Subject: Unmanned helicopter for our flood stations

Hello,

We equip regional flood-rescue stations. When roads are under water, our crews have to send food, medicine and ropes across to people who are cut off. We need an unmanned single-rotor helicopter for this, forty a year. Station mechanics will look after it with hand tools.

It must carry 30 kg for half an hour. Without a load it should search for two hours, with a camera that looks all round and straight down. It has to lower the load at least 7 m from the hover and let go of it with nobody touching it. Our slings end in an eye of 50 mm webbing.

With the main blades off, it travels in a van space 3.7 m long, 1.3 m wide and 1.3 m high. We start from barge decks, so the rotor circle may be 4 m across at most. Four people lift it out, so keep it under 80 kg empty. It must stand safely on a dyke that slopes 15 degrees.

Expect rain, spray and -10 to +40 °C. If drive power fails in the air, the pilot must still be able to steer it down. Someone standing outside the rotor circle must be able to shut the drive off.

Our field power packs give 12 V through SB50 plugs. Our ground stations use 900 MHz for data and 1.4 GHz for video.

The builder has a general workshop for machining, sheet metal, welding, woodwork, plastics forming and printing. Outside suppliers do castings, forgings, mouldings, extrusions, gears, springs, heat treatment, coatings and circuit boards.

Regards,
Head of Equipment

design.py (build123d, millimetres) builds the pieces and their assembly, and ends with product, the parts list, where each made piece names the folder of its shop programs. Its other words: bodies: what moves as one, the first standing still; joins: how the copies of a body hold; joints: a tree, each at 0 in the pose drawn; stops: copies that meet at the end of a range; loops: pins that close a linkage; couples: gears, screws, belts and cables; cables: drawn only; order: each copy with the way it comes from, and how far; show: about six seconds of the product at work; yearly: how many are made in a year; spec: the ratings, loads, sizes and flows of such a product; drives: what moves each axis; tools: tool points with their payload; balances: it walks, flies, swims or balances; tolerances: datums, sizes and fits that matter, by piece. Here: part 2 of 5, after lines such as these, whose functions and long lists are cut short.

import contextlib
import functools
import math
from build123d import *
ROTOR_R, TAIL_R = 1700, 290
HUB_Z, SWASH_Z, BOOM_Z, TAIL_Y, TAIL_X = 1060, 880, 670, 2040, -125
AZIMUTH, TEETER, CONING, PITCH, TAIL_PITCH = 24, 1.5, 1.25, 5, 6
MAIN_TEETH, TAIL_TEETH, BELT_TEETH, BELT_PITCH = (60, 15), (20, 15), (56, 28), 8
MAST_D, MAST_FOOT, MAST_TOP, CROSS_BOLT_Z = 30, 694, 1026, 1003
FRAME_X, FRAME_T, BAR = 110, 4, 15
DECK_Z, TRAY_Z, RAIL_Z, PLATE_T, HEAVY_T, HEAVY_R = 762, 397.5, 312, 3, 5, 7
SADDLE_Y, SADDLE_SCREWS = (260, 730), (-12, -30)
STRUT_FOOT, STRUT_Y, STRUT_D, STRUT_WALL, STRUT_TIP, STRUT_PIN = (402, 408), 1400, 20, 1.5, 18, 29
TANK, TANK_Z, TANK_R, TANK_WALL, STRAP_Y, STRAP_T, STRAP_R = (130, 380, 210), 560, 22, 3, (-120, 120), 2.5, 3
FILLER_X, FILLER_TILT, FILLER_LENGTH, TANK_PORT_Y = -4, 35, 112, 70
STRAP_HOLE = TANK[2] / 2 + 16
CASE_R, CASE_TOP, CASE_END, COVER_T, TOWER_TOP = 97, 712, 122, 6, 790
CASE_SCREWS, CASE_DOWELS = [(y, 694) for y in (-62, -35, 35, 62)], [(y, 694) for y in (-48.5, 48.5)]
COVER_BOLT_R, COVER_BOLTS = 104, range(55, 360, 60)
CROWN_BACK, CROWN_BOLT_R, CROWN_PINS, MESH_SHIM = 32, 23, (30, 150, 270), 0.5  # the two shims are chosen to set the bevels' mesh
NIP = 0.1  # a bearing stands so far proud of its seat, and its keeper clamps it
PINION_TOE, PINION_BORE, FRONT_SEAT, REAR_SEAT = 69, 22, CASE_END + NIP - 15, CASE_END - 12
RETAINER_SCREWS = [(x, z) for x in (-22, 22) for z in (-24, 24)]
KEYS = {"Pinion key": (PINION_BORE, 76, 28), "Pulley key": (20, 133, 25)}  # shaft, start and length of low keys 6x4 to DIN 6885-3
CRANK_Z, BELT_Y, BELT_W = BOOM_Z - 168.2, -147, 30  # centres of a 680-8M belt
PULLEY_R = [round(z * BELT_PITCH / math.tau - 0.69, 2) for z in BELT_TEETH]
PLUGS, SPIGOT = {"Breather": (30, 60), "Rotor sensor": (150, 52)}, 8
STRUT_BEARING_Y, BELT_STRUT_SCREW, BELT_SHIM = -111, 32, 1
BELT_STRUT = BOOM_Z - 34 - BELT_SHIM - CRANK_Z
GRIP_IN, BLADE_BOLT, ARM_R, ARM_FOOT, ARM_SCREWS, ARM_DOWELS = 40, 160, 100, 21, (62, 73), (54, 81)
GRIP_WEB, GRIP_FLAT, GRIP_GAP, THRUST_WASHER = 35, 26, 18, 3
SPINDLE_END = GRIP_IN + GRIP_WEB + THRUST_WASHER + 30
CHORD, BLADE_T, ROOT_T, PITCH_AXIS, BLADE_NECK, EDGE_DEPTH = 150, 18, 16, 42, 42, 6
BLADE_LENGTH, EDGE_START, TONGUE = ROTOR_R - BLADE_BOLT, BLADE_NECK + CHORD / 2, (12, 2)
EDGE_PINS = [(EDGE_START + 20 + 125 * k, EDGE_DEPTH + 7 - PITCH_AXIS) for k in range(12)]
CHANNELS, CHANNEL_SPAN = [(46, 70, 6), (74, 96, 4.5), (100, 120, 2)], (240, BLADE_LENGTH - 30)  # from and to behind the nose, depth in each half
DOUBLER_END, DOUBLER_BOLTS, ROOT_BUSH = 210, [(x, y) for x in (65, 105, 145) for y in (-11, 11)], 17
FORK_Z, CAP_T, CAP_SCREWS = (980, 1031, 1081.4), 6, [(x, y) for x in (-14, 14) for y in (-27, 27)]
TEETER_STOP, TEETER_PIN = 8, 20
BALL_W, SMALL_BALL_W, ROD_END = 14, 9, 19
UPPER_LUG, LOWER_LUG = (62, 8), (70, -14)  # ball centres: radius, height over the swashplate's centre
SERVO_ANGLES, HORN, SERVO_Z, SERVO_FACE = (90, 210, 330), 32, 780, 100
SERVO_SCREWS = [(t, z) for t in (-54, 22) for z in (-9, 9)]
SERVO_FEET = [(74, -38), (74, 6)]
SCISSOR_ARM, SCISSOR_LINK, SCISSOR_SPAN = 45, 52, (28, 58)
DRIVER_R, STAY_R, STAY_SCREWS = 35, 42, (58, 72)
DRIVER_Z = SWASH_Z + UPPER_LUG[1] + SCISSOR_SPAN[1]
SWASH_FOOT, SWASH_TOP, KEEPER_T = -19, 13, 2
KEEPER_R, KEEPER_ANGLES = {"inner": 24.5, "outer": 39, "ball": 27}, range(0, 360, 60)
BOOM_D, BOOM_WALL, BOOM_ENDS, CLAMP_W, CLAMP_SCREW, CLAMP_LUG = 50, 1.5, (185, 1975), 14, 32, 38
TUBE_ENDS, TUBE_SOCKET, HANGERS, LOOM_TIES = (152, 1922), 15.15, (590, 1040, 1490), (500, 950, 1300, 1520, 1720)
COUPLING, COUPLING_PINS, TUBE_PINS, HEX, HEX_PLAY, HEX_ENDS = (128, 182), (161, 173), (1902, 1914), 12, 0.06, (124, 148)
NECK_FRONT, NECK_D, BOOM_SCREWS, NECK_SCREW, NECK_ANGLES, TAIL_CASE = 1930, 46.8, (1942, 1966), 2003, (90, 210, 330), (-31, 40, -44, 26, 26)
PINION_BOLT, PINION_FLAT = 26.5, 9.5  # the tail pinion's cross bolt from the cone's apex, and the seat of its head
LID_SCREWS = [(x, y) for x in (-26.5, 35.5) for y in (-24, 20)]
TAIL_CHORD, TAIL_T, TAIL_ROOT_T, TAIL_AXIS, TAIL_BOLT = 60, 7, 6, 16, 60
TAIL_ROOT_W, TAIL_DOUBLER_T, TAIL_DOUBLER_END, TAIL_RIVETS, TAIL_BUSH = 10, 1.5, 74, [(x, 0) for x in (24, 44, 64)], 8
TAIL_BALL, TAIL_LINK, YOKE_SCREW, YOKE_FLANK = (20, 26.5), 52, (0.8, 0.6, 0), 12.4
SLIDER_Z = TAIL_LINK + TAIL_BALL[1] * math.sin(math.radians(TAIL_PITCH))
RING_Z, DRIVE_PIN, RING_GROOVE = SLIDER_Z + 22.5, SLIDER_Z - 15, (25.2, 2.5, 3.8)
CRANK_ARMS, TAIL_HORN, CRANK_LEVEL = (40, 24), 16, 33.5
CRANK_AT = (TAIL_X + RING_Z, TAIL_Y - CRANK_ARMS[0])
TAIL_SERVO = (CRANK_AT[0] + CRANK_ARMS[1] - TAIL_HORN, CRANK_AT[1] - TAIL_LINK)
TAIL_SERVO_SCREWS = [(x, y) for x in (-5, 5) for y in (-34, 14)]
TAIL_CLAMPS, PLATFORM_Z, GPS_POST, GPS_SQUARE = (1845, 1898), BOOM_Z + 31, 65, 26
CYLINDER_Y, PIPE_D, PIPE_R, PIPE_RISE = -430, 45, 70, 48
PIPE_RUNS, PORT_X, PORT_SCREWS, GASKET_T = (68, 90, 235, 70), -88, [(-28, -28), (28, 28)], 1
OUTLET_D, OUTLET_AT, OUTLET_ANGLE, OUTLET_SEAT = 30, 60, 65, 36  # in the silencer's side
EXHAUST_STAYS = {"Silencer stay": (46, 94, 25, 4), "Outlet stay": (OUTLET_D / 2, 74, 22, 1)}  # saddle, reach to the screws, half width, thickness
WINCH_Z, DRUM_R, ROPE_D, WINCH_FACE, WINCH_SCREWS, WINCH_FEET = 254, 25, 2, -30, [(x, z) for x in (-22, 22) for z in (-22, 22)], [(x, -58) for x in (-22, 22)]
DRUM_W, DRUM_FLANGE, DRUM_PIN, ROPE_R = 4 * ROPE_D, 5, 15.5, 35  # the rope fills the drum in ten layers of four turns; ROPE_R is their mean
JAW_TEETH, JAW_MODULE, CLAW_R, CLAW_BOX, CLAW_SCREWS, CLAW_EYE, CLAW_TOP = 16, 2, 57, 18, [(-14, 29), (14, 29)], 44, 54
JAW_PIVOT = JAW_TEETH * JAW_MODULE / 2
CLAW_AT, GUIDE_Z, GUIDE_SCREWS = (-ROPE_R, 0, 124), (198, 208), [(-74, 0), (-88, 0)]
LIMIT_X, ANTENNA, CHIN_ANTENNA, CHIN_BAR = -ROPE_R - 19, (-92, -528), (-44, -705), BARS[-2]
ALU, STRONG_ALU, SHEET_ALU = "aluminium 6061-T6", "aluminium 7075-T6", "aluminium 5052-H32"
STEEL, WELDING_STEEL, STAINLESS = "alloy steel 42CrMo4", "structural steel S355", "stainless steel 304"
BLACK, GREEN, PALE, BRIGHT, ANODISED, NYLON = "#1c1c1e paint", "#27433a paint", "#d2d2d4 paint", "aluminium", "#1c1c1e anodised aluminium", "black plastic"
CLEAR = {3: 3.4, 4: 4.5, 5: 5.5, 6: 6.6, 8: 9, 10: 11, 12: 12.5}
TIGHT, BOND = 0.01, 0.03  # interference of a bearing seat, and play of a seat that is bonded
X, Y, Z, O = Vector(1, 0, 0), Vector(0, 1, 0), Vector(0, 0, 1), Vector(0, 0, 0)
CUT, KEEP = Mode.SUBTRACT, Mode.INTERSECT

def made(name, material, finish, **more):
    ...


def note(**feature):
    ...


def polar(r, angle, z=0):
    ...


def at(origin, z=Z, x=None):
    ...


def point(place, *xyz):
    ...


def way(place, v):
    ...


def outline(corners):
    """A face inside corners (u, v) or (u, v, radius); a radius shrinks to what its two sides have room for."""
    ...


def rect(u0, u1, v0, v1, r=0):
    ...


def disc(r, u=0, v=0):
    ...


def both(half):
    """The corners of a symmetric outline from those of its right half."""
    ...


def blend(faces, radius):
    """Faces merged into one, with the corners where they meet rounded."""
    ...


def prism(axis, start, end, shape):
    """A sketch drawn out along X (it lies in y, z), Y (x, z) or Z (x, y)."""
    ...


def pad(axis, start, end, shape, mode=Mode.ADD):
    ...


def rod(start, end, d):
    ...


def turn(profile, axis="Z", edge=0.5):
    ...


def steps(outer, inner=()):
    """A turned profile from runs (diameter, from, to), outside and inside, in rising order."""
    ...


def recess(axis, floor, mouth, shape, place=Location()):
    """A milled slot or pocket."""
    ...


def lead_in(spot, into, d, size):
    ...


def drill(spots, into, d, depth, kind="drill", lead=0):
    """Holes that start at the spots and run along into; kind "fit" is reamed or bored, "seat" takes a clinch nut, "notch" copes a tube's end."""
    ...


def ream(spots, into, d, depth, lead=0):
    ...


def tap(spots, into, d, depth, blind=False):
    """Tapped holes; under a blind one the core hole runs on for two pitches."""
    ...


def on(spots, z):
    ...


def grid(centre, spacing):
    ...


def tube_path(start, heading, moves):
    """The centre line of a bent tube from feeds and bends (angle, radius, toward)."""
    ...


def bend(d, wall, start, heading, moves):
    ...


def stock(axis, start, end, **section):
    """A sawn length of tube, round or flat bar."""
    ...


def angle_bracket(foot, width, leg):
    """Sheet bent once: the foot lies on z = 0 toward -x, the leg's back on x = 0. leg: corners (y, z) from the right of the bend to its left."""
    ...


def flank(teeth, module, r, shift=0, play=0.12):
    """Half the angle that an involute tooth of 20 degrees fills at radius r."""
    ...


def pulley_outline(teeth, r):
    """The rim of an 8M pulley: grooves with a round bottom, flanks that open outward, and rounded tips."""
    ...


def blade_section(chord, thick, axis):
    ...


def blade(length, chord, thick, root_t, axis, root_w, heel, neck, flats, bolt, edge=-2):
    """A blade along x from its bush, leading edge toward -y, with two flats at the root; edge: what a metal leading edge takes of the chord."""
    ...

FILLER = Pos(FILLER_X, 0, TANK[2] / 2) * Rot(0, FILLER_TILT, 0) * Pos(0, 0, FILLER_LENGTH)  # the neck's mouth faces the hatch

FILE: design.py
TANK_PORT, TANK_DRAIN = Pos(0, TANK_PORT_Y, TANK[2] / 2), at(Z * (-TANK[2] / 2 - 8), -Z, X)


def tank_body(inset):
    """The tank that far under its skin; its sump sits between the straps, and keeps it from sliding."""
    w, l, h = (v / 2 - inset for v in TANK)
    body = Solid.make_box(2 * w, 2 * l, 2 * h, Plane((-w, -l, -h)))
    neck = rod(point(FILLER, 0, 0, -FILLER_LENGTH - 30), FILLER.position - way(FILLER, Z) * inset, 56 - 2 * inset)
    sump = prism("Z", -h - 8, 10 - h, rect(28 - TANK[0] / 2 + inset, TANK[0] / 2 - 28 - inset, STRAP_Y[0] + 13.5 + inset, STRAP_Y[1] - 13.5 - inset, 16 - inset))
    whole = body.fillet(TANK_R - inset, body.edges()) + sump.fillet(6 - inset, sump.edges().group_by(Axis.Z)[0])
    whole = whole.fillet(1 + inset, [e for e in whole.edges() if abs((b := e.bounding_box()).max.Z + h) + b.size.Z < 0.01 and max(b.max.X, -b.min.X) < w + inset - 27 and max(b.max.Y, -b.min.Y) < STRAP_Y[1]])
    whole += neck.fillet(8 - inset, neck.faces().sort_by(Axis.Z)[-1].edges())
    return whole.fillet(4 + inset, [e for e in whole.edges().filter_by(GeomType.ELLIPSE) if e.center().Z > 0])


@made("Fuel tank", "HDPE", "#6f6a62 plastic")  # 9 litres each
def make_fuel_tank():
    with BuildPart() as p:
        add(tank_body(0) - tank_body(TANK_WALL))
        for port, d in ((FILLER, 36), (TANK_PORT, 16), (TANK_DRAIN, 16)):
            drill([port.position], way(port, -Z), d, TANK_WALL + 1)
    return p.part


@made("Tank strap", SHEET_ALU, BRIGHT)
def make_tank_strap():
    h, w, t = TANK[2] / 2, TANK[0], STRAP_T
    half = [(h + 26, 0), (h + 26, t), (h + t, t, STRAP_R), (h + t, w + t, TANK_R + t)]
    inner = [(h, w, TANK_R), (h, 0, STRAP_R + t)]
    with BuildPart() as p:
        pad("Y", -12, 12, [*both(half), *both(inner[::-1])[::-1]])
        drill([(s * STRAP_HOLE, 0, t) for s in (-1, 1)], -Z, CLEAR[5], t)
    return p.part


PIPE_START = Vector(-65, CYLINDER_Y, CRANK_Z)
PIPE_MOVES = [PIPE_RUNS[0], (90, PIPE_R, -Y), PIPE_RUNS[1], (90, PIPE_R, X), PIPE_RUNS[2] - PIPE_R, (90, PIPE_R, Vector(0, *tuple(polar(1, PIPE_RISE))[:2])), PIPE_RUNS[3]]


@made("Exhaust pipe", STAINLESS, "#3a3a3e paint")
def make_exhaust_pipe():
    with BuildPart() as p:
        bend(PIPE_D, 1.5, O, -X, PIPE_MOVES)
    return p.part


SILENCER = at(*tube_path(PIPE_START, -X, PIPE_MOVES)[1:], X)
OUTLET_START, OUTLET_WAY = point(SILENCER, polar(OUTLET_SEAT, OUTLET_ANGLE, OUTLET_AT)), way(SILENCER, polar(1, OUTLET_ANGLE))
OUTLET_MOVES = [40, (53, 60, -Z), 195, (25, 60, X), 35]
_, OUTLET_HELD, OUTLET_DOWN = tube_path(OUTLET_START, OUTLET_WAY, [*OUTLET_MOVES[:2], 76])
STAY_PLACES = {"Silencer stay": SILENCER * Pos(0, 0, 22) * Rot(0, 0, 105), "Outlet stay": at(OUTLET_HELD, -OUTLET_DOWN, Y.cross(OUTLET_DOWN))}


@made("Outlet pipe", STAINLESS, "#3a3a3e paint")  # leads the gas down through the open belly
def make_outlet_pipe():
    with BuildPart() as p:
        bend(OUTLET_D, 1.5, O, OUTLET_WAY, OUTLET_MOVES)
    return p.part


def stay_screws(name):
    _, reach, half, _ = EXHAUST_STAYS[name]
    return [(reach, s * (half - 10)) for s in (-1, 1)]


def exhaust_stay(name):
    """Welded to the exhaust and screwed to the engine. The two stays lift the pipe's first mode above the engine's 115 Hz; the outlet's is thin, and gives as the hot pipe grows."""
    r, reach, half, t = EXHAUST_STAYS[name]
    with BuildPart() as p:
        pad("Z", 0, t, [(0, -half), (reach + 10, -half, 8), (reach + 10, half, 8), (0, half)])
        pad("Z", 0, t, disc(r), CUT)
        drill(on(stay_screws(name), t), -Z, CLEAR[6], t)
    return p.part


@made("Silencer stay", STAINLESS, "#3a3a3e paint")
def make_silencer_stay():
    return exhaust_stay("Silencer stay")


@made("Outlet stay", STAINLESS, "#3a3a3e paint")
def make_outlet_stay():
    return exhaust_stay("Outlet stay")


def port_flange():
    return blend([disc(30), *[disc(11, *spot) for spot in PORT_SCREWS]], 8)


def port_plate(t):
    with BuildPart() as p:
        pad("Z", 0, t, port_flange())
        drill([Z * t], -Z, PIPE_D + 0.4, t)
        drill(on(PORT_SCREWS, t), -Z, CLEAR[6], t)
    return p.part


@made("Exhaust flange", STAINLESS, "#3a3a3e paint")
def make_exhaust_flange():
    return port_plate(5)


# ================================================================ main gearbox
@made("Gearbox case", ALU, ANODISED)
def make_gearbox_case():
    """Its origin is where the input shaft crosses the mast's axis."""
    top, beam = CASE_TOP - BOOM_Z, outline(rect(-38, 38, -CASE_END, CASE_END, 9))
    lobes = [disc(7.5, *tuple(polar(COVER_BOLT_R, a))[:2]) for a in COVER_BOLTS if a % 180 != 175]
    trough = (disc(CASE_R) & outline(rect(-33, 33, -200, 200))).faces()[0]
    with BuildPart() as p:
        pad("Z", 6, top, blend([disc(CASE_R + 5), beam, outline(rect(-FRAME_X, FRAME_X, -70, 70, 3)), *lobes], 6.5))
        pad("Z", -34, 6, beam)
        pad("Z", -29, 11, trough.fillet_2d(10.5, [v for v in trough.vertices() if abs(v.Y) > 1]), CUT)
        pad("Z", 11, top, disc(CASE_R), CUT)
        lead_in(Z * top, -Z, 2 * CASE_R, 1)
        tap([polar(COVER_BOLT_R, a, top) for a in COVER_BOLTS], -Z, 5, 13, True)
        tap([(0, 40, -34)], Z, 8, 5)
        tap([(s * BELT_STRUT_SCREW, STRUT_BEARING_Y, -34) for s in (-1, 1)], Z, 6, 12, True)
        # Front: seal 32x42x7, and a 6304 bearing that locates the shaft. Rear: seal 25x35x7, and a 6004 that floats.
        for s, hole, seal, seat, depth in ((-1, 34, 42, 52 - TIGHT, 15 - NIP), (1, 27, 35, 42 + TIGHT, 12.5)):
            drill([Y * s * CASE_END], -Y * s, hole, 30)
            ream([Y * s * (CASE_END - depth)], -Y * s, seal, 8, lead=0.5)
            ream([Y * s * CASE_END], -Y * s, seat, depth, lead=0.5)
        tap([(x, -CASE_END, z) for x, z in RETAINER_SCREWS], Y, 4, 10, True)
        for s in (-1, 1):
            tap([(s * FRAME_X, y, z - BOOM_Z) for y, z in CASE_SCREWS], -X * s, 6, 12, True)
            ream([(s * FRAME_X, y, z - BOOM_Z) for y, z in CASE_DOWELS], -X * s, 5.98, 9)
    return p.part


@made("Bearing keeper", STRONG_ALU, ANODISED)
def make_bearing_keeper():
    """Clamps the front bearing, and takes the pinion's thrust."""
    with BuildPart() as p:
        pad("Z", 0, PLATE_T, rect(-29, 29, -31, 31, 7))
        drill([Z * PLATE_T], -Z, 44, PLATE_T)
        drill(on(RETAINER_SCREWS, PLATE_T), -Z, CLEAR[4], PLATE_T)
    return p.part


@made("Gearbox cover", ALU, ANODISED)
def make_gearbox_cover():
    """Cover and mast tower in one, with seats for two 6006 bearings and an O-ring groove in its spigot."""
    top, spigot = TOWER_TOP - CASE_TOP, 2 * CASE_R - 0.06
    with BuildPart() as p:
        turn(steps([(spigot, -SPIGOT, -5.5), (spigot - 3.1, -5.5, -2.85), (spigot, -2.85, 0), (222, 0, COVER_T), (68, COVER_T, top)], [(84, -SPIGOT, 0), (55 - TIGHT, 0, 17), (49, 17, top - 13), (55 - TIGHT, top - 13, top)]))
        drill([polar(COVER_BOLT_R, a, COVER_T) for a in COVER_BOLTS], -Z, CLEAR[5], COVER_T)
        tap([(0, -r, COVER_T) for r in STAY_SCREWS], -Z, 4, 9, True)
        tap([point(Rot(0, 0, a), r, t, COVER_T) for a in SERVO_ANGLES for r, t in SERVO_FEET], -Z, 5, 9, True)
        tap([polar(r, a, COVER_T) for a, r in PLUGS.values()], -Z, 8, COVER_T + SPIGOT)
    return p.part


@made("Mast", STEEL, "steel")
def make_mast():
    """Drawn at its height. Its pilot alone centres the crown wheel, which is screwed under its flange and keyed by three spring pins."""
    flange, shoulder, seat = BOOM_Z + CROWN_BACK, CASE_TOP + 4 - MESH_SHIM, CASE_TOP + 17
    with BuildPart() as p:
        turn(steps([(MAST_D - 0.02, MAST_FOOT, flange), (62, flange, flange + 8), (36, flange + 8, shoulder), (MAST_D + TIGHT, shoulder, seat), (MAST_D - BOND, seat, MAST_TOP)], [(18, MAST_FOOT, MAST_TOP)]))
        tap([polar(CROWN_BOLT_R, a, flange) for a in range(0, 360, 60)], Z, 6, 8)
        drill([polar(CROWN_BOLT_R, a, flange) for a in CROWN_PINS], Z, 6, 8)  # H12, for spring pins to ISO 8752
        ream([(MAST_D / 2, 0, CROSS_BOLT_Z)], -X, 8.02, MAST_D)
        ream([(0, MAST_D / 2, DRIVER_Z)], -Y, 4.02, MAST_D)
    return p.part


def key_plan(name):
    _, start, length = KEYS[name]
    return rect(-3, 3, start, start + length, 3)


@made("Input shaft", STEEL, "steel")
def make_input_shaft():
    """z points to the nose. It steps down to both ends, so that each seal and bearing slides freely up to its own seat. Its hexagon drives the tail shaft."""
    nose, (root, end) = 13.5 - BELT_Y, HEX_ENDS
    rear = [(0, -end), (6.75, -end), (6.75, -root), (10 + TIGHT / 2, -root), (10 + TIGHT / 2, -REAR_SEAT), (11.6, -REAR_SEAT)]
    front = [(25, 2.5 - REAR_SEAT, PINION_TOE), (PINION_BORE - 0.01, PINION_TOE, FRONT_SEAT - 1), (20 + TIGHT, FRONT_SEAT - 1, CASE_END), (19.98, CASE_END, nose)]
    with BuildPart() as p:
        turn([*rear[1:], *steps(front)[:-1], rear[0]])
        pad("Z", -end, -root, disc(8).cut(outline(hexagon(HEX - HEX_PLAY))).faces()[0], CUT)
        for name, (d, _, _) in KEYS.items():
            recess("X", d / 2 - 2.5, d / 2 + 0.5, key_plan(name))
        tap([Z * nose], -Z, 8, 18, True)
    return p.part


@made("Pulley spacer", ALU, BRIGHT)
def make_pulley_spacer():
    length = -BELT_Y - 14 - CASE_END - NIP
    with BuildPart() as p:
        turn(steps([(26, 0, length)], [(20.2, 0, length)]))
    return p.part


@made("Large pulley", STRONG_ALU, BRIGHT)
def make_large_pulley():
    """56 teeth for an 8M belt, on two freewheels of 47 mm."""
    with BuildPart() as p:
        pad("Z", -BELT_W / 2, BELT_W / 2, pulley_outline(BELT_TEETH[0], PULLEY_R[0]))
        drill([polar(46, a, BELT_W / 2) for a in range(0, 360, 60)], -Z, 32, BELT_W)
        drill([Z * BELT_W / 2], -Z, 42, BELT_W)
        ream([Z * BELT_W / 2], -Z, 46.97, BELT_W - 1, lead=0.5)
    return p.part


@made("Belt strut", ALU, ANODISED)
def make_belt_strut():
    """Takes the belt's pull off the engine's rubber mounts. A self-aligning 2205 floats in its eye and lets the engine rock; shims on top of its head set the tension."""
    top, reach = BELT_STRUT, BELT_STRUT_SCREW + 7
    with BuildPart() as p:
        pad("Y", -7, 7, blend([disc(31), outline(rect(-8, 8, 0, top - 1)), outline(rect(-reach, reach, top - 10, top, 2))], 6.5))
        ream([Y * -7], Y, 52.02, 14, lead=0.5)
        drill([(s * BELT_STRUT_SCREW, 0, top) for s in (-1, 1)], -Z, CLEAR[6], 10)
    return p.part


# ================================================================ rotor head
@made("Hub fork", STRONG_ALU, ANODISED)
def make_hub_fork():
    foot, floor, top = (z - HUB_Z for z in FORK_Z)
    with BuildPart() as p:
        pad("Z", foot, top, rect(-23, 23, -32, 32, 9))
        pad("X", -23, 23, [(-22, floor), (22, floor), (22, top), (-22, top)], CUT)
        ream([Z * foot], Z, MAST_D, MAST_TOP - FORK_Z[0], lead=0.5)
        ream([Y * 32], -Y, 22.98, 64)
        ream([(23, 0, CROSS_BOLT_Z - HUB_Z)], -X, 8.02, 46)
        tap(on(CAP_SCREWS, top), -Z, 4, 12, True)
    return p.part


@made("Hub cap", STRONG_ALU, ANODISED)
def make_hub_cap():
    """Ties the fork's prongs, and stops the yoke 3 degrees beyond the teeter that full cyclic commands."""
    with BuildPart() as p:
        pad("Z", 0, CAP_T, rect(-23, 23, -33, 33, 9))
        drill(on(CAP_SCREWS, CAP_T), -Z, CLEAR[4], CAP_T)
    return p.part


@made("Teeter pad", "rubber NR", "black rubber")  # squeezed by the yoke
def make_teeter_pad():
    with BuildPart() as p:
        pad("Z", 0, 12, rect(-16, 16, -19, 19, 4))
    return p.part


@made("Yoke", STRONG_ALU, ANODISED)
def make_yoke():
    with BuildPart() as p:
        pad("X", 1 - GRIP_IN, GRIP_IN - 1, rect(-21, 21, -18, 18, 5))
        ream([X * (GRIP_IN - 1)], -X, 17, 2 * GRIP_IN - 2, lead=0.5)
        for s in (-1, 1):
            ream([Y * s * 21], -Y * s, TEETER_PIN, 2.5)  # the teeter pin's spigot carries the lift
            tap([Y * s * 18.5], -Y * s, 8, 12.5)
    return p.part


@made("Teeter pin", STEEL, "steel")
def make_teeter_pin():
    with BuildPart() as p:
        turn(steps([(TEETER_PIN - 0.03, -2.5, 11.1), (28, 11.1, 14)], [(8.2, -2.5, 14)]))
    return p.part


@made("Spindle", STEEL, "steel")
def make_spindle():
    with BuildPart() as p:
        turn(steps([(16.98, -SPINDLE_END, SPINDLE_END)]))
        for s in (-1, 1):
            tap([Z * s * SPINDLE_END], -Z * s, 10, 25, True)
    return p.part


BLADE_ROOT = Pos(BLADE_BOLT, 0, 0) * Rot(0, -CONING, 0)


@made("Blade grip", STRONG_ALU, ANODISED)
def make_blade_grip():
    """x is measured from the mast; seats for two 6003 bearings and an 81103 roller thrust bearing. Its fork is cut at the coning angle."""
    g, seat, end = GRIP_IN, GRIP_IN + 10 + GRIP_WEB, BLADE_BOLT + 22
    with BuildPart() as p:
        turn([(23, g), (23, g + 58), (31, g + 72), *steps([(62, g + 72, end)], [(35 - TIGHT, g, g + 10), (19, g + 10, seat), (30.4, seat, SPINDLE_END - 10), (35 - TIGHT, SPINDLE_END - 10, end)])[1:]], "X")
        recess("Y", 32, -32, rect(-42, 36, -GRIP_GAP, GRIP_GAP, 6.5), BLADE_ROOT)
        for s in (-1, 1):
            add(prism("Z", s * GRIP_FLAT, s * 40, rect(-80, 30, -32, 32)).moved(BLADE_ROOT), mode=CUT)
            pad("Y", s * ARM_FOOT, s * 32, rect(g - 1, end + 1, -32, 32), CUT)
        ream([point(BLADE_ROOT, 0, 0, GRIP_FLAT)], way(BLADE_ROOT, -Z), 12.02, 2 * GRIP_FLAT)
        tap([(x, -ARM_FOOT, 0) for x in ARM_SCREWS], Y, 5, 10)
        ream([(x, -ARM_FOOT, 0) for x in ARM_DOWELS], Y, 3.98, 5.5)
    return p.part


@made("Pitch arm", STRONG_ALU, BRIGHT)
def make_pitch_arm():
    """Reaches back to the teeter axis, so that teetering leaves the pitch alone."""
    f, tip = -ARM_FOOT, BALL_W / 2
    with BuildPart() as p:
        pad("Z", -8, 8, [(42, f), (86, f), (86, f - 8, 3), (53, f - 8, 3.5), (49, f - 28, 20), (tip + 13, 8 - ARM_R, 10), (tip + 13, -ARM_R - 7, 3), (tip, -ARM_R - 7, 3), (tip, 14 - ARM_R, 6), (38, f - 22, 14)])
        drill([(x, f - 8, 0) for x in ARM_SCREWS], Y, CLEAR[5], 8)
        ream([(x, f, 0) for x in ARM_DOWELS], -Y, 4.02, 5.5)
        tap([(tip, -ARM_R, 0)], X, 5, 13)
    return p.part


def blade_half(side):
    """The halves are glued face to face round the brass edge. Hollow behind the spar, the blade balances at 24 % of its chord, ahead of its lift."""
    with BuildPart() as p:
        blade(BLADE_LENGTH, CHORD, BLADE_T, ROOT_T, PITCH_AXIS, 20, 26, BLADE_NECK, DOUBLER_END + 3, ROOT_BUSH + 0.1, EDGE_DEPTH)
        split(bisect_by=Plane.XY, keep=Keep.TOP if side > 0 else Keep.BOTTOM)
        for front, back, depth in CHANNELS:
            recess("Z", side * depth, 0, rect(*CHANNEL_SPAN, front - PITCH_AXIS, back - PITCH_AXIS, 6))
        recess("Z", side * TONGUE[1] / 2, 0, rect(EDGE_START - 6, BLADE_LENGTH + 8, -PITCH_AXIS - 2, EDGE_DEPTH + TONGUE[0] + 0.2 - PITCH_AXIS, 6))
        drill(on(EDGE_PINS, 0), Z * side, 4.1, 4)
        drill(on(DOUBLER_BOLTS, 0), Z * side, 6.1, ROOT_T / 2)
    return p.part


@made("Main blade", "spruce", PALE)
def make_main_blade():
    return blade_half(1)


@made("Blade underside", "spruce", PALE)
def make_blade_underside():
    return blade_half(-1)


@made("Leading edge", "brass C360", PALE)  # the nose weight against flutter; its tongue is pinned inside the blade
def make_leading_edge():
    span, back = (EDGE_START, BLADE_LENGTH), EDGE_DEPTH - PITCH_AXIS
    nose = (blade_section(CHORD, BLADE_T, PITCH_AXIS) & outline(rect(-CHORD, back, -BLADE_T, BLADE_T))).faces()[0]
    with BuildSketch() as section:
        add([nose, outline(rect(back - 1, back + TONGUE[0], -TONGUE[1] / 2, TONGUE[1] / 2))])
    with BuildPart() as p:
        note(kind="profile", span=span, section=section.face())
        pad("X", *span, section.face())
        ream(on(EDGE_PINS, TONGUE[1] / 2), -Z, 3.98, TONGUE[1])
    return p.part


@made("Root doubler", STRONG_ALU, ANODISED)  # takes the blade's 13 kN of pull from the wood to the bushes
def make_root_doubler():
    with BuildPart() as p:
        pad("Z", 0, PLATE_T, [(-26, -20, 12), (155, -20, 30), (DOUBLER_END, -4, 3), (DOUBLER_END, 4, 3), (155, 20, 30), (-26, 20, 12)])
        ream([Z * PLATE_T], -Z, ROOT_BUSH, PLATE_T)
        ream(on(DOUBLER_BOLTS, PLATE_T), -Z, 6.02, PLATE_T)
    return p.part


def root_bush(bolt, d, flange, root, gap):
    """Two of them meet in the middle of a blade's root, so that its bolt bears and clamps on metal."""
    with BuildPart() as p:
        turn(steps([(d + 0.02, 0, root), (flange, root, gap)], [(bolt + 0.02, 0, gap)]), edge=0.3)
    return p.part


@made("Root bush", STRONG_ALU, BRIGHT)
def make_root_bush():
    return root_bush(12, ROOT_BUSH, 34, ROOT_T / 2 + PLATE_T, GRIP_GAP)


def star(hub, arms):
    """A ring's outline with lugs (angle, reach, from y, to y)."""
    return blend([disc(hub), *[outline(rect(0, reach, a, b, 1)).rotate(Axis.Z, angle) for angle, reach, a, b in arms]], 4.5)


def keeper_screws(name, z):
    return [polar(KEEPER_R[name], a, z) for a in KEEPER_ANGLES]


@made("Turning ring", STRONG_ALU, ANODISED)
def make_turning_ring():
    """Seats for the centre ball inside and a 61811 bearing outside."""
    (r, z), scissor = UPPER_LUG, DRIVER_R + SCISSOR_SPAN[0]
    with BuildPart() as p:
        turn(steps([(55 - BOND, SWASH_FOOT + NIP, -10), (59, -10, z - 5), (146, z - 5, SWASH_TOP)], [(43, SWASH_FOOT + NIP, -9), (47 + BOND, -9, SWASH_TOP)]))
        pad("Z", SWASH_FOOT, SWASH_TOP, star(31, [(90, r - BALL_W / 2, -6, 6), (270, r - BALL_W / 2, -6, 6), (0, scissor + 6, BALL_W / 2, 18)]), KEEP)
        for s in (-1, 1):
            tap([(0, s * (r - BALL_W / 2), z)], -Y * s, 5, 14, True)
        tap([(scissor, BALL_W / 2, z)], Y, 5, 11)
        tap(keeper_screws("inner", SWASH_FOOT + NIP), Z, 3, 7, True)
        tap(keeper_screws("ball", SWASH_TOP), -Z, 3, 7, True)
    return p.part


@made("Fixed ring", STRONG_ALU, ANODISED)
def make_fixed_ring():
    r, z = LOWER_LUG
    with BuildPart() as p:
        pad("Z", SWASH_FOOT + NIP, z + 7, star(42, [*[(a, r - BALL_W / 2, -6, 6) for a in SERVO_ANGLES], (270, r + 6, BALL_W / 2, 18)]))
        drill([Z * (SWASH_FOOT + NIP)], Z, 66, 12 - NIP)
        ream([Z * (SWASH_FOOT + NIP)], Z, 72 + BOND, 9 - NIP, lead=0.5)
        tap(keeper_screws("outer", SWASH_FOOT + NIP), Z, 3, 7, True)
        for a in SERVO_ANGLES:
            tap([polar(r - BALL_W / 2, a, z)], polar(-1, a), 5, 14, True)
        tap([(BALL_W / 2, -r, z)], X, 5, 11)
    return p.part


def swash_keeper(name, bore, outside):
    """Clamps one ring of the swashplate's bearing against its shoulder."""
    with BuildPart() as p:
        pad("Z", 0, KEEPER_T, disc(outside / 2))
        drill([Z * KEEPER_T], -Z, bore, KEEPER_T)
        drill(keeper_screws(name, KEEPER_T), -Z, CLEAR[3], KEEPER_T)
    return p.part


@made("Inner keeper", STRONG_ALU, ANODISED)
def make_inner_keeper():
    return swash_keeper("inner", 42, 59)


@made("Outer keeper", STRONG_ALU, ANODISED)
def make_outer_keeper():
    return swash_keeper("outer", 67, 86)


@made("Ball keeper", STRONG_ALU, ANODISED)  # clamps the centre ball's race
def make_ball_keeper():
    top = SWASH_TOP + NIP + KEEPER_T
    with BuildPart() as p:
        turn(steps([(46.8, 9, top - KEEPER_T), (62, top - KEEPER_T, top)], [(41, 9, top)]), edge=0.3)
        drill(keeper_screws("ball", top), -Z, CLEAR[3], KEEPER_T)
    return p.part


@made("Scissor collar", STRONG_ALU, ANODISED)
def make_scissor_collar():
    with BuildPart() as p:
        pad("Z", -6, 6, star(22, [(0, DRIVER_R + 6, -4, 4)]))
        ream([Z * -6], Z, MAST_D, 12, lead=0.5)
        ream([(DRIVER_R, 4, 0)], -Y, 6.03, 8)
        ream([Y * 22], -Y, 3.98, 44)  # a pin through the mast clocks the swashplate to the head
    return p.part


@made("Scissor post", ALU, ANODISED)
def make_scissor_post():
    top = SWASH_Z + LOWER_LUG[1] - SCISSOR_SPAN[1] - CASE_TOP - COVER_T
    with BuildPart() as p:
        pad("Y", -4, 4, [(STAY_R - 6, 0), (STAY_SCREWS[1] + 7, 0), (STAY_SCREWS[1] + 7, 8, 2), (STAY_R + 6, 8, 5.5), (STAY_R + 6, top + 6, 6), (STAY_R - 6, top + 6, 6)])
        ream([(STAY_R, 4, top)], -Y, 6.03, 8)
        drill([(r, 0, 8) for r in STAY_SCREWS], -Z, CLEAR[4], 8)
    return p.part


@made("Scissor arm", ALU, ANODISED)
def make_scissor_arm():
    with BuildPart() as p:
        pad("Z", 0, 4, rect(-7, SCISSOR_ARM + 7, -7, 7, 7))
        ream([(0, 0, 4), (SCISSOR_ARM, 0, 4)], -Z, 5.98, 4)
    return p.part


@made("Scissor link", ALU, ANODISED)
def make_scissor_link():
    end = SCISSOR_LINK - ROD_END
    with BuildPart() as p:
        pad("Z", -4, 4, [(-6.5, -6.5, 6.5), (end, -6.5), (end, 6.5), (-6.5, 6.5, 6.5)])
        ream([Z * 4], -Z, 6.03, 8)
        tap([X * end], -X, 5, 14, True)
    return p.part


def link_rod(length):
    with BuildPart() as p:
        turn(steps([(8, 0, length)]))
        tap([O], Z, 5, 14, True)
        tap([Z * length], -Z, 5, 14, True)
    return p.part


MAST = Rot(0, 0, AZIMUTH)
YOKE = MAST * Pos(0, 0, HUB_Z) * Rot(0, -TEETER, 0)
GRIPS = [YOKE * Rot(0, 0, a) * Rot(-PITCH, 0, 0) for a in (0, 180)]
PITCH_LINK = (point(GRIPS[0], 0, -ARM_R, 0) - point(MAST, 0, -UPPER_LUG[0], SWASH_Z + UPPER_LUG[1])).length
STRUT_ENDS = (Vector(FRAME_X - BALL_W / 2, *STRUT_FOOT), Vector(10 + BALL_W / 2, STRUT_Y, BOOM_Z - CLAMP_LUG))
ROD_LENGTH = {"Pitch rod": round(PITCH_LINK) - 2 * ROD_END, "Servo rod": SWASH_Z + LOWER_LUG[1] - SERVO_Z - 2 * ROD_END, "Boom strut": round((STRUT_ENDS[1] - STRUT_ENDS[0]).length) - 2 * ROD_END}


@made("Pitch rod", "stainless steel 303", "steel")
def make_pitch_rod():
    return link_rod(ROD_LENGTH["Pitch rod"])


@made("Servo rod", "stainless steel 303", "steel")
def make_servo_rod():
    return link_rod(ROD_LENGTH["Servo rod"])


SERVO_LEVEL = SERVO_Z - CASE_TOP - COVER_T
SERVO_LEG = [(16, 26, 4), (31, 42, 5), (31, SERVO_LEVEL + 17, 3), (16.5, SERVO_LEVEL + 17), (16.5, SERVO_LEVEL - 17, 1.5), (-48.5, SERVO_LEVEL - 17, 1.5), (-48.5, SERVO_LEVEL + 17), (-63, SERVO_LEVEL + 17, 3), (-63, 42, 5), (-48, 26, 4)]

@made("Servo bracket", SHEET_ALU, ANODISED)
def make_servo_bracket():
    with BuildPart() as p:
        angle_bracket(36, (-48, 16), SERVO_LEG)
        drill([(r - SERVO_FACE, t, HEAVY_T) for r, t in SERVO_FEET], -Z, CLEAR[5], HEAVY_T)
        tap([(0, t, SERVO_LEVEL + z) for t, z in SERVO_SCREWS], -X, 4, HEAVY_T)
    return p.part


# ================================================================ boom and tail
NECK_WAYS = [X.rotate(Axis.Y, -a) for a in NECK_ANGLES]


@made("Boom", ALU, ANODISED)
def make_boom():
    with BuildPart() as p:
        stock("Y", *BOOM_ENDS, type="tube", d=BOOM_D, wall=BOOM_WALL)
        for out in NECK_WAYS:
            drill([Y * y + out * BOOM_D / 2 for y in BOOM_SCREWS], -out, CLEAR[4], 3)
    return p.part


@made("Tail shaft", ALU, BRIGHT)
def make_tail_shaft():
    """Each end is bonded into its socket, and the two pin holes are then reamed through both."""
    with BuildPart() as p:
        stock("Z", -TUBE_ENDS[1], -TUBE_ENDS[0], type="tube", d=15, wall=2)
        ream([(7.5, 0, -y) for y in COUPLING_PINS + TUBE_PINS], -X, 3.98, 15)
    return p.part


@made("Tail coupling", STEEL, "steel")
def make_tail_coupling():
    """Slides 4 mm either way on the input shaft's greased hexagon, so that the boom's length doesn't reach the tail gears."""
    front, back = COUPLING
    with BuildPart() as p:
        turn(steps([(20, -back, -front)], [(TUBE_SOCKET, -back, -TUBE_ENDS[0]), (HEX - 0.2, -TUBE_ENDS[0], -front)]))
        pad("Z", -TUBE_ENDS[0], -front, hexagon(HEX), CUT)
        ream([(10, 0, -y) for y in COUPLING_PINS], -X, 3.98, 20)
    return p.part


@made("Bearing sleeve", ALU, BRIGHT)  # bonded on the drawn tube, it gives a 6903 bearing a turned seat
def make_bearing_sleeve():
    with BuildPart() as p:
        turn(steps([(20, -5, 2), (17 + TIGHT, 2, 9)], [(TUBE_SOCKET, -5, 9)]), edge=0.2)
    return p.part


@made("Bearing hanger", "PEEK", "black plastic")  # seat for a 6903 bearing, tight up to 120 C
def make_bearing_hanger():
    d = BOOM_D - 2 * BOOM_WALL - 0.4
    with BuildPart() as p:
        turn(steps([(d, -7, 2), (d - 2.8, 2, 4.65), (d, 4.65, 9)], [(27, -7, 2), (29.85, 2, 9)]))
    return p.part


@made("Boom strut", ALU, ANODISED)
def make_boom_strut():
    """Buckles at 2.4 kN, twice what the tail rotor's greatest thrust puts on it."""
    length = ROD_LENGTH["Boom strut"]
    with BuildPart() as p:
        stock("Z", STRUT_TIP, length - STRUT_TIP, type="tube", d=STRUT_D, wall=STRUT_WALL)
        ream([(STRUT_D / 2, 0, z) for z in (STRUT_PIN, length - STRUT_PIN)], -X, 4, STRUT_D)
    return p.part


@made("Strut end", ALU, ANODISED)
def make_strut_end():
    spigot, end = STRUT_D / 2 - STRUT_WALL - 0.1, 2 * STRUT_PIN - STRUT_TIP
    with BuildPart() as p:
        turn([(5, 0), (STRUT_D / 2, STRUT_TIP - 3), (STRUT_D / 2, STRUT_TIP), (spigot, STRUT_TIP), (spigot, end), (0, end), (0, 0)])
        tap([O], Z, 5, 14, True)
        ream([(spigot, 0, STRUT_PIN)], -X, 3.98, 2 * spigot)
    return p.part


def clamp_half(half):
    """Half a boom clamp from the right half of its outline; a gap of 1 mm lets the screws squeeze the boom."""
    pad("Y", -CLAMP_W / 2, CLAMP_W / 2, both(half))
    pad("Y", -CLAMP_W / 2, CLAMP_W / 2, disc(BOOM_D / 2), CUT)


@made("Boom saddle", ALU, ANODISED)
def make_boom_saddle():
    with BuildPart() as p:
        clamp_half([(44, -0.5), (52, -22, 8), (84, -22, 8), (90, -4, 4), (FRAME_X, -4), (FRAME_X, -38)])
        tap([(s * CLAMP_SCREW, 0, -0.5) for s in (-1, 1)], -Z, 5, 16, True)
        for s in (-1, 1):
            tap([(s * FRAME_X, 0, z) for z in SADDLE_SCREWS], -X * s, 5, 14, True)
    return p.part


@made("Boom cap", ALU, ANODISED)
def make_boom_cap():
    top = PLATFORM_Z - BOOM_Z
    with BuildPart() as p:
        clamp_half([(39, 0.5), (39, top, 2)])
        drill([(s * CLAMP_SCREW, 0, top) for s in (-1, 1)], -Z, CLEAR[5], top - 0.5)
    return p.part


@made("Boom clamp", ALU, ANODISED)
def make_boom_clamp():
    """Its lug takes the struts, the fin or the lower antenna."""
    with BuildPart() as p:
        clamp_half([(39, -0.5), (39, -15, 2), (26, -15, 4.5), (10, -31, 4.5), (10, -58, 2)])
        tap([(s * CLAMP_SCREW, 0, -0.5) for s in (-1, 1)], -Z, 5, 14.5)
        drill([(10, 0, -CLAMP_LUG)], -X, CLEAR[5], 20)
        tap([Z * -58], Z, 6, 10, True)
    return p.part


@made("Tail fin", ALU, ANODISED)
def make_tail_fin():
    """Guards the tail rotor; drawn in y and z of the aircraft."""
    top = BOOM_Z - CLAMP_LUG
    edge = lambda z, share: 1885 + (top - z) * 0.38 + share * (42 + (z - 290) * 0.09)
    with BuildPart() as p:
        pad("Z", 0, PLATE_T, [(1833, top + 7, 4), (1833, top - 12, 6), (edge(600, 0), 600, 20), (edge(292, 0), 292, 8), (edge(292, 1), 292, 8), (edge(top + 7, 1), top + 7, 6)])
        for low, high in ((335, 385), (402, 585)):
            pad("Z", 0, PLATE_T, [(edge(z, share), z, 5) for z, share in ((low, 0.36), (low, 0.64), (high, 0.7), (high, 0.3))], CUT)
        drill([(y, top, PLATE_T) for y in TAIL_CLAMPS], -Z, CLEAR[5], PLATE_T)
    return p.part


GPS_POSTS = grid((0, TAIL_CLAMPS[0]), (2 * GPS_SQUARE,) * 2)


@made("Tail platform", ALU, ANODISED)
def make_tail_platform():
    x, y = TAIL_SERVO
    with BuildPart() as p:
        pad("Z", 0, PLATE_T, [(-41, 1808, 8), (41, 1808, 8), (41, 1910, 8), (x + 18, 1925, 8), (x + 18, y + 21, 4), (x - 18, y + 21, 4), (x - 18, 1905, 6), (-41, 1885, 6)])
        pad("Z", 0, PLATE_T, rect(x - 10.3, x + 10.3, y - 30.3, y + 10.3), CUT)
        drill([(s * CLAMP_SCREW, y, PLATE_T) for s in (-1, 1) for y in TAIL_CLAMPS], -Z, CLEAR[5], PLATE_T)
        tap(on([*GPS_POSTS, *[(x + u, y + v + math.copysign(0.5, v)) for u, v in TAIL_SERVO_SCREWS]], PLATE_T), -Z, 3, PLATE_T)
    return p.part


@made("Antenna plate", ALU, "#cdb9a0 anodised aluminium")
def make_antenna_plate():
    with BuildPart() as p:
        pad("Z", 0, 2, rect(-GPS_SQUARE - 6, GPS_SQUARE + 6, -GPS_SQUARE - 6, GPS_SQUARE + 6, 6))
        drill(on([*grid((0, 0), (2 * GPS_SQUARE,) * 2), (-18, 0), (18, 0)], 2), -Z, CLEAR[3], 2)
        drill([Z * 2], -Z, 16, 2)
    return p.part


@made("Tail neck", ALU, ANODISED)
def make_tail_neck():
    """Bonded and screwed into the boom, and plugged into the tail case; seats for two 6901 bearings. z points aft."""
    front, face, back = NECK_FRONT, TAIL_Y + TAIL_CASE[2], TAIL_Y - 28
    with BuildPart() as p:
        turn(steps([(NECK_D, front, BOOM_ENDS[1]), (54, BOOM_ENDS[1], 1981), (50, 1981, 1987), (54, 1987, face), (43.96, face, back)], [(24 - TIGHT, front, front + 6), (21, front + 6, back - 6), (24 - TIGHT, back - 6, back)]))
        for a in NECK_ANGLES:
            tap([polar(NECK_D / 2, -a, y) for y in BOOM_SCREWS], polar(-1, -a), 4, 14)
        for s in (-1, 1):
            tap([(s * 22, 0, NECK_SCREW)], -X * s, 4, 13)
    return p.part


@made("Tail case", ALU, ANODISED)
def make_tail_case():
    """Grease-filled, with its lid bedded in liquid gasket; its origin is where the two shafts cross."""
    x0, x1, y0, y1, h = TAIL_CASE
    with BuildPart() as p:
        pad("Z", -h - 1, h, rect(x0, x1, y0, y1, 4))
        pad("Z", -23.5, h, rect(x0 + 8, x1 - 8, -30, y1 - 4, 6.5), CUT)
        ream([Y * y0], Y, 44, 21, lead=0.5)
        tap(on(LID_SCREWS, h), -Z, 3, 8, True)
        for x, s in ((x0, 1), (x1, -1)):
            drill([X * x], X * s, 20, 9)
            ream([X * x], X * s, 24 - TIGHT, 6, lead=0.3)  # bearing 6901
            drill([(x, NECK_SCREW - TAIL_Y, 0)], X * s, CLEAR[4], abs(x) - 20)
    return p.part


@made("Tail lid", ALU, BRIGHT)
def make_tail_lid():
    x0, x1, y0, y1, _ = TAIL_CASE
    x, y = CRANK_AT[0], CRANK_AT[1] - TAIL_Y
    with BuildPart() as p:
        pad("Z", 0, PLATE_T, [(x1, y0, 4), (x1, y1, 4), (x0, y1, 4), (x0, y + 18, 4), (x - 8, y + 8, 7), (x - 8, y - 8, 7), (x0, y - 8, 3), (x0 + 6, y0, 3)])
        drill(on(LID_SCREWS, PLATE_T), -Z, CLEAR[3], PLATE_T)
        drill([(x, y, PLATE_T)], -Z, CLEAR[4], PLATE_T)
    return p.part


@made("Tail input shaft", STEEL, "steel")
def make_tail_input_shaft():
    """Its shoulder and its gear locate it in the neck's bearings, and its socket takes the tail shaft."""
    shoulder, floor = TAIL_Y - NECK_FRONT + 0.1, TAIL_Y - TUBE_ENDS[1]
    with BuildPart() as p:
        turn(steps([(11.98, 14, shoulder), (15, shoulder, shoulder + 2), (20, shoulder + 2, floor + 28)], [(0, 14, floor), (TUBE_SOCKET, floor, floor + 28)]))
        ream([(6, 0, 23)], -X, 3.98, 12)
        ream([(10, 0, TAIL_Y - y) for y in TUBE_PINS], -X, 3.98, 20)
    return p.part


@made("Tail rotor shaft", STEEL, "steel")
def make_tail_rotor_shaft():
    """z runs from the hub into the gearbox."""
    wall, end = TAIL_CASE[0] - TAIL_X, TAIL_CASE[1] - TAIL_X
    with BuildPart() as p:
        turn(steps([(11.98, -11, wall - 3), (15, wall - 3, wall), (11.98, wall, end)]))
        tap([Z * end], -Z, 5, 8.5, True)
        ream([(0, 6, 0)], -Y, 3.98, 12)
        ream([(6, 0, DRIVE_PIN)], -X, 2.98, 12)
        ream([(6, 0, PINION_BOLT - TAIL_X)], -X, 4.02, 12)
    return p.part


@made("Tail hub", STEEL, "steel")
def make_tail_hub():
    with BuildPart() as p:
        turn(steps([(8 - BOND, -34, -12), (10.4, -12, -11), (22, -11, 11), (10.4, 11, 12), (8 - BOND, 12, 34)]), "X")
        for s in (-1, 1):
            tap([X * s * 34], -X * s, 5, 11, True)
        ream([Z * 11], -Z, 12, 22)
        ream([Y * 11], -Y, 4, 22)
    return p.part


@made("Tail grip", STRONG_ALU, ANODISED)
def make_tail_grip():
    """Seats for two 688 bearings and an 8x16x5 thrust bearing."""
    end = TAIL_BOLT + 11
    with BuildPart() as p:
        turn(steps([(28, 12, end)], [(16 + BOND, 12, 17), (11.5, 17, 23), (16 + BOND, 23, end)]), "X")
        recess("Y", 15, -15, rect(44, end + 6, -8.5, 8.5, 3.5))
        for s in (-1, 1):
            pad("Z", s * 12.5, s * 15, rect(11, end + 1, -15, 15), CUT)
            pad("Y", s * 12, s * 15, rect(11, end + 1, -15, 15), CUT)
        ream([(TAIL_BOLT, 0, 12.5)], -Z, 5.02, 25)
        tap([(TAIL_BALL[0], -12, 0)], Y, 3, 7)
    return p.part


@made("Tail blade", "maple", PALE)
def make_tail_blade():
    with BuildPart() as p:
        blade(TAIL_R - TAIL_BOLT, TAIL_CHORD, TAIL_T, TAIL_ROOT_T, TAIL_AXIS, TAIL_ROOT_W, 11, 16, TAIL_DOUBLER_END + 2, TAIL_BUSH + 0.1)
        drill(on(TAIL_RIVETS, TAIL_ROOT_T / 2), -Z, 4.1, TAIL_ROOT_T)
    return p.part


@made("Tail doubler", STRONG_ALU, PALE)  # takes the blade's 2 kN of pull from the wood to the bushes
def make_tail_doubler():
    w, t = TAIL_ROOT_W, TAIL_DOUBLER_T
    with BuildPart() as p:
        pad("Z", 0, t, [(-11, -w, 6), (16, -w, 20), (TAIL_DOUBLER_END, -5, 4), (TAIL_DOUBLER_END, 5, 4), (16, w, 20), (-11, w, 6)])
        ream([Z * t], -Z, TAIL_BUSH, t)
        ream(on(TAIL_RIVETS, t), -Z, 4.03, t)
    return p.part


@made("Tail root washer", STRONG_ALU, BRIGHT)
def make_tail_root_washer():
    return root_bush(5, TAIL_BUSH, 18, TAIL_ROOT_T / 2 + TAIL_DOUBLER_T, 8.5)


@made("Pitch sleeve", "phosphor bronze", "bronze")
def make_pitch_sleeve():
    """Slides on the tail rotor shaft, and is turned by a pin in its slot; z = 0 is the middle of its yoke."""
    with BuildPart() as p:
        seat, groove = 15 - BOND, 14.3  # circlips to DIN 471 keep yoke and bearing
        turn(steps([(seat, -27, -4.1), (groove, -4.1, -3), (seat, -3, 3), (17.6, 3, 20), (seat, 20, 25), (groove, 25, 26.1), (seat, 26.1, 27.5)], [(12.03, -27, 27.5)]), edge=0.3)
        drill([Vector(YOKE_SCREW) * 7.5], -Vector(YOKE_SCREW), 3.1, 2)
        pad("X", -10, 10, rect(-1.55, 1.55, DRIVE_PIN - SLIDER_Z - 9.5, DRIVE_PIN - SLIDER_Z + 9.5, 1.55), CUT)
    return p.part


@made("Pitch yoke", ALU, ANODISED)
def make_pitch_yoke():
    x, y = TAIL_BALL[0], TAIL_BALL[1] - SMALL_BALL_W / 2
    half = [(x - 4.5, -y), (x + 4.5, -y), (x + 4.5, 10 - y, 4), (8, 10, 2)]
    with BuildPart() as p:
        pad("Z", -3, 3, [*half, *[(-c[0], -c[1], *c[2:]) for c in half]])
        ream([Z * 3], -Z, 15, 6)
        for s in (-1, 1):
            tap([(s * x, -s * y, 0)], Y * s, 3, 9, True)
        tap([Vector(YOKE_SCREW) * YOKE_FLANK], -Vector(YOKE_SCREW), 3, 5.4)  # the screw's tip keys the sleeve, and its head keeps it off the shaft
    return p.part


@made("Pitch ring", ALU, ANODISED)
def make_pitch_ring():
    """Seat for a 6802 bearing, and a groove for its circlip to DIN 472."""
    with BuildPart() as p:
        pad("Z", -4.5, 5.5, [(19, -5), (19, 5), (4, 15.5, 12), (-15.5, 15.5, 15.5), (-15.5, -15.5, 15.5), (4, -15.5, 12)])
        drill([Z * 5.5], -Z, 21, 10)
        ream([Z * 5.5], -Z, 24 + BOND, 8, lead=0.3)
        pad("Z", *RING_GROOVE[1:], disc(RING_GROOVE[0] / 2), CUT)
        tap([X * 19], -X, 3, 8)
    return p.part


@made("Bellcrank", STRONG_ALU, BRIGHT)
def make_bellcrank():
    a, b = CRANK_ARMS
    with BuildPart() as p:
        pad("Z", -2.5, 2.5, [(-7, -7, 7), (b + 5, -5, 5), (b + 5, 5, 5), (6, 7, 5), (8, a + 8, 8), (-8, a + 8, 8)])
        ream([Z * 2.5], -Z, 7.03, 5)
        ream([(0, a, 2.5)], -Z, 9.98, 5)
        tap([(b, 0, 2.5)], -Z, 3, 5)
    return p.part


@made("Crank pivot", "brass C360", "brass")
def make_crank_pivot():
    with BuildPart() as p:
        turn(steps([(10, 0, 1.9), (6.98, 1.9, 7.1)], [(4.2, 0, 7.1)]), edge=0.3)
    return p.part


# ================================================================ winch and claw
BELLY_Z = RAIL_Z - HEAVY_T
WINCH_DROP = BELLY_Z - WINCH_Z


@made("Winch bracket", SHEET_ALU, ANODISED)
def make_winch_bracket():
    with BuildPart() as p:
        angle_bracket(46, (-34, 34), [(34, WINCH_DROP + 34, 8), (-34, WINCH_DROP + 34, 8)])
        drill([(y - WINCH_FACE, x, HEAVY_T) for x, y in WINCH_FEET], -Z, CLEAR[5], HEAVY_T)
        drill([(0, x, WINCH_DROP + z) for x, z in WINCH_SCREWS], -X, CLEAR[5], HEAVY_T)
        drill([Z * WINCH_DROP], -X, 18, HEAVY_T)
    return p.part


@made("Winch drum", ALU, BRIGHT)
def make_winch_drum():
    """So narrow that the rope can't heap, and needs no level wind."""
    w, out = DRUM_W / 2, DRUM_W / 2 + DRUM_FLANGE
    with BuildPart() as p:
        turn(steps([(100, -out, -w), (2 * DRUM_R, -w, w), (100, w, out), (30, out, 22)], [(14, -out, 22)]))
        ream([(15, 0, DRUM_PIN)], -X, 4.98, 30)
        drill([(0, DRUM_R + 2, -out)], Z, 3, DRUM_FLANGE)  # the rope's end is knotted behind this hole
    return p.part


@made("Rope guide", ALU, ANODISED)
def make_rope_guide():
    """Holds the fairlead and the top limit sensor under the drum, and takes the side pull of a swinging load."""
    arm, top = GUIDE_Z[1] - GUIDE_Z[0], BELLY_Z - GUIDE_Z[0]
    with BuildPart() as p:
        pad("Y", -8, 8, [(-96, top), (-78, 0, 12), (10 - ROPE_R, 0, 2), (10 - ROPE_R, arm, 2), (-68, arm, 5.5), (-68, top)])
        ream([(-ROPE_R, 0, arm)], -Z, 9.98, arm)
        tap([(LIMIT_X, 0, arm)], -Z, 8, arm)
        tap(on(GUIDE_SCREWS, top), -Z, 5, 13, True)
    return p.part


def claw_jaw(phase, driven):
    """Its pivot is the origin, and its teeth mesh with those of the other jaw, which is turned over."""
    pitch, root, tip = math.tau / JAW_TEETH, JAW_PIVOT - 1.25 * JAW_MODULE, JAW_PIVOT + 0.9 * JAW_MODULE
    radii, teeth = [root + (tip - root) * k / 4 for k in range(5)], []
    for k in range(-3, 2):
        middle = math.pi + (k + phase) * pitch
        for s, run in ((-1, radii), (1, radii[::-1])):
            teeth += [(r * math.cos(a := middle + s * flank(JAW_TEETH, JAW_MODULE, r, play=0.3)), r * math.sin(a)) for r in run]
    centre = (-JAW_PIVOT, -CLAW_R - 7)
    bow = disc(CLAW_R, *centre).cut(disc(CLAW_R - 13, *centre), outline([(-90, -130), (0.3 - JAW_PIVOT, -130), (0.3 - JAW_PIVOT, -60), (-4, -22), (-4, 10), (-90, 10)])).faces()[0]
    with BuildPart() as p:
        pad("Z", -3, 3, [*teeth, (2, -20), (16, -20), (13, 12, 11)])
        pad("Z", -3, 3, bow)
        ream([Z * 3], -Z, 8.02 if driven else 7.98, 6)
        if driven:
            ream([X * 14.4], -X, 2.98, 25)
    return p.part


@made("Driven jaw", STRONG_ALU, BRIGHT)
def make_driven_jaw():
    return claw_jaw(0.25, True)


@made("Following jaw", STRONG_ALU, BRIGHT)
def make_following_jaw():
    return claw_jaw(-0.25, False)


@made("Claw cheek", ALU, BRIGHT)
def make_claw_cheek():
    with BuildPart() as p:
        pad("Z", 0, PLATE_T, both([(JAW_PIVOT + 13, -12, 11), (JAW_PIVOT + 9, 34, 10), (12, CLAW_TOP, 3), (4, CLAW_TOP), (4, CLAW_TOP + 2)]))
        ream([(s * JAW_PIVOT, 0, PLATE_T) for s in (-1, 1)], -Z, 8.03, PLATE_T)
        drill(on(CLAW_SCREWS, PLATE_T), -Z, CLEAR[4], PLATE_T)
        ream([(0, CLAW_EYE, PLATE_T)], -Z, 8.03, PLATE_T)
    return p.part


@made("Rope thimble", "brass C360", "brass")  # the rope is spliced round it
def make_rope_thimble():
    with BuildPart() as p:
        turn(steps([(7.98, -6.5, -3.5), (12, -3.5, 3.5), (7.98, 3.5, 6.5)]), edge=0.3)
    return p.part


@made("Limit striker", STAINLESS, "steel")  # trips the top limit sensor however the claw has turned
def make_limit_striker():
    with BuildPart() as p:
        pad("Z", 0, 2, disc(25))
        pad("Z", 0, 2, rect(-4.1, 4.1, -6.6, 6.6), CUT)
    return p.part
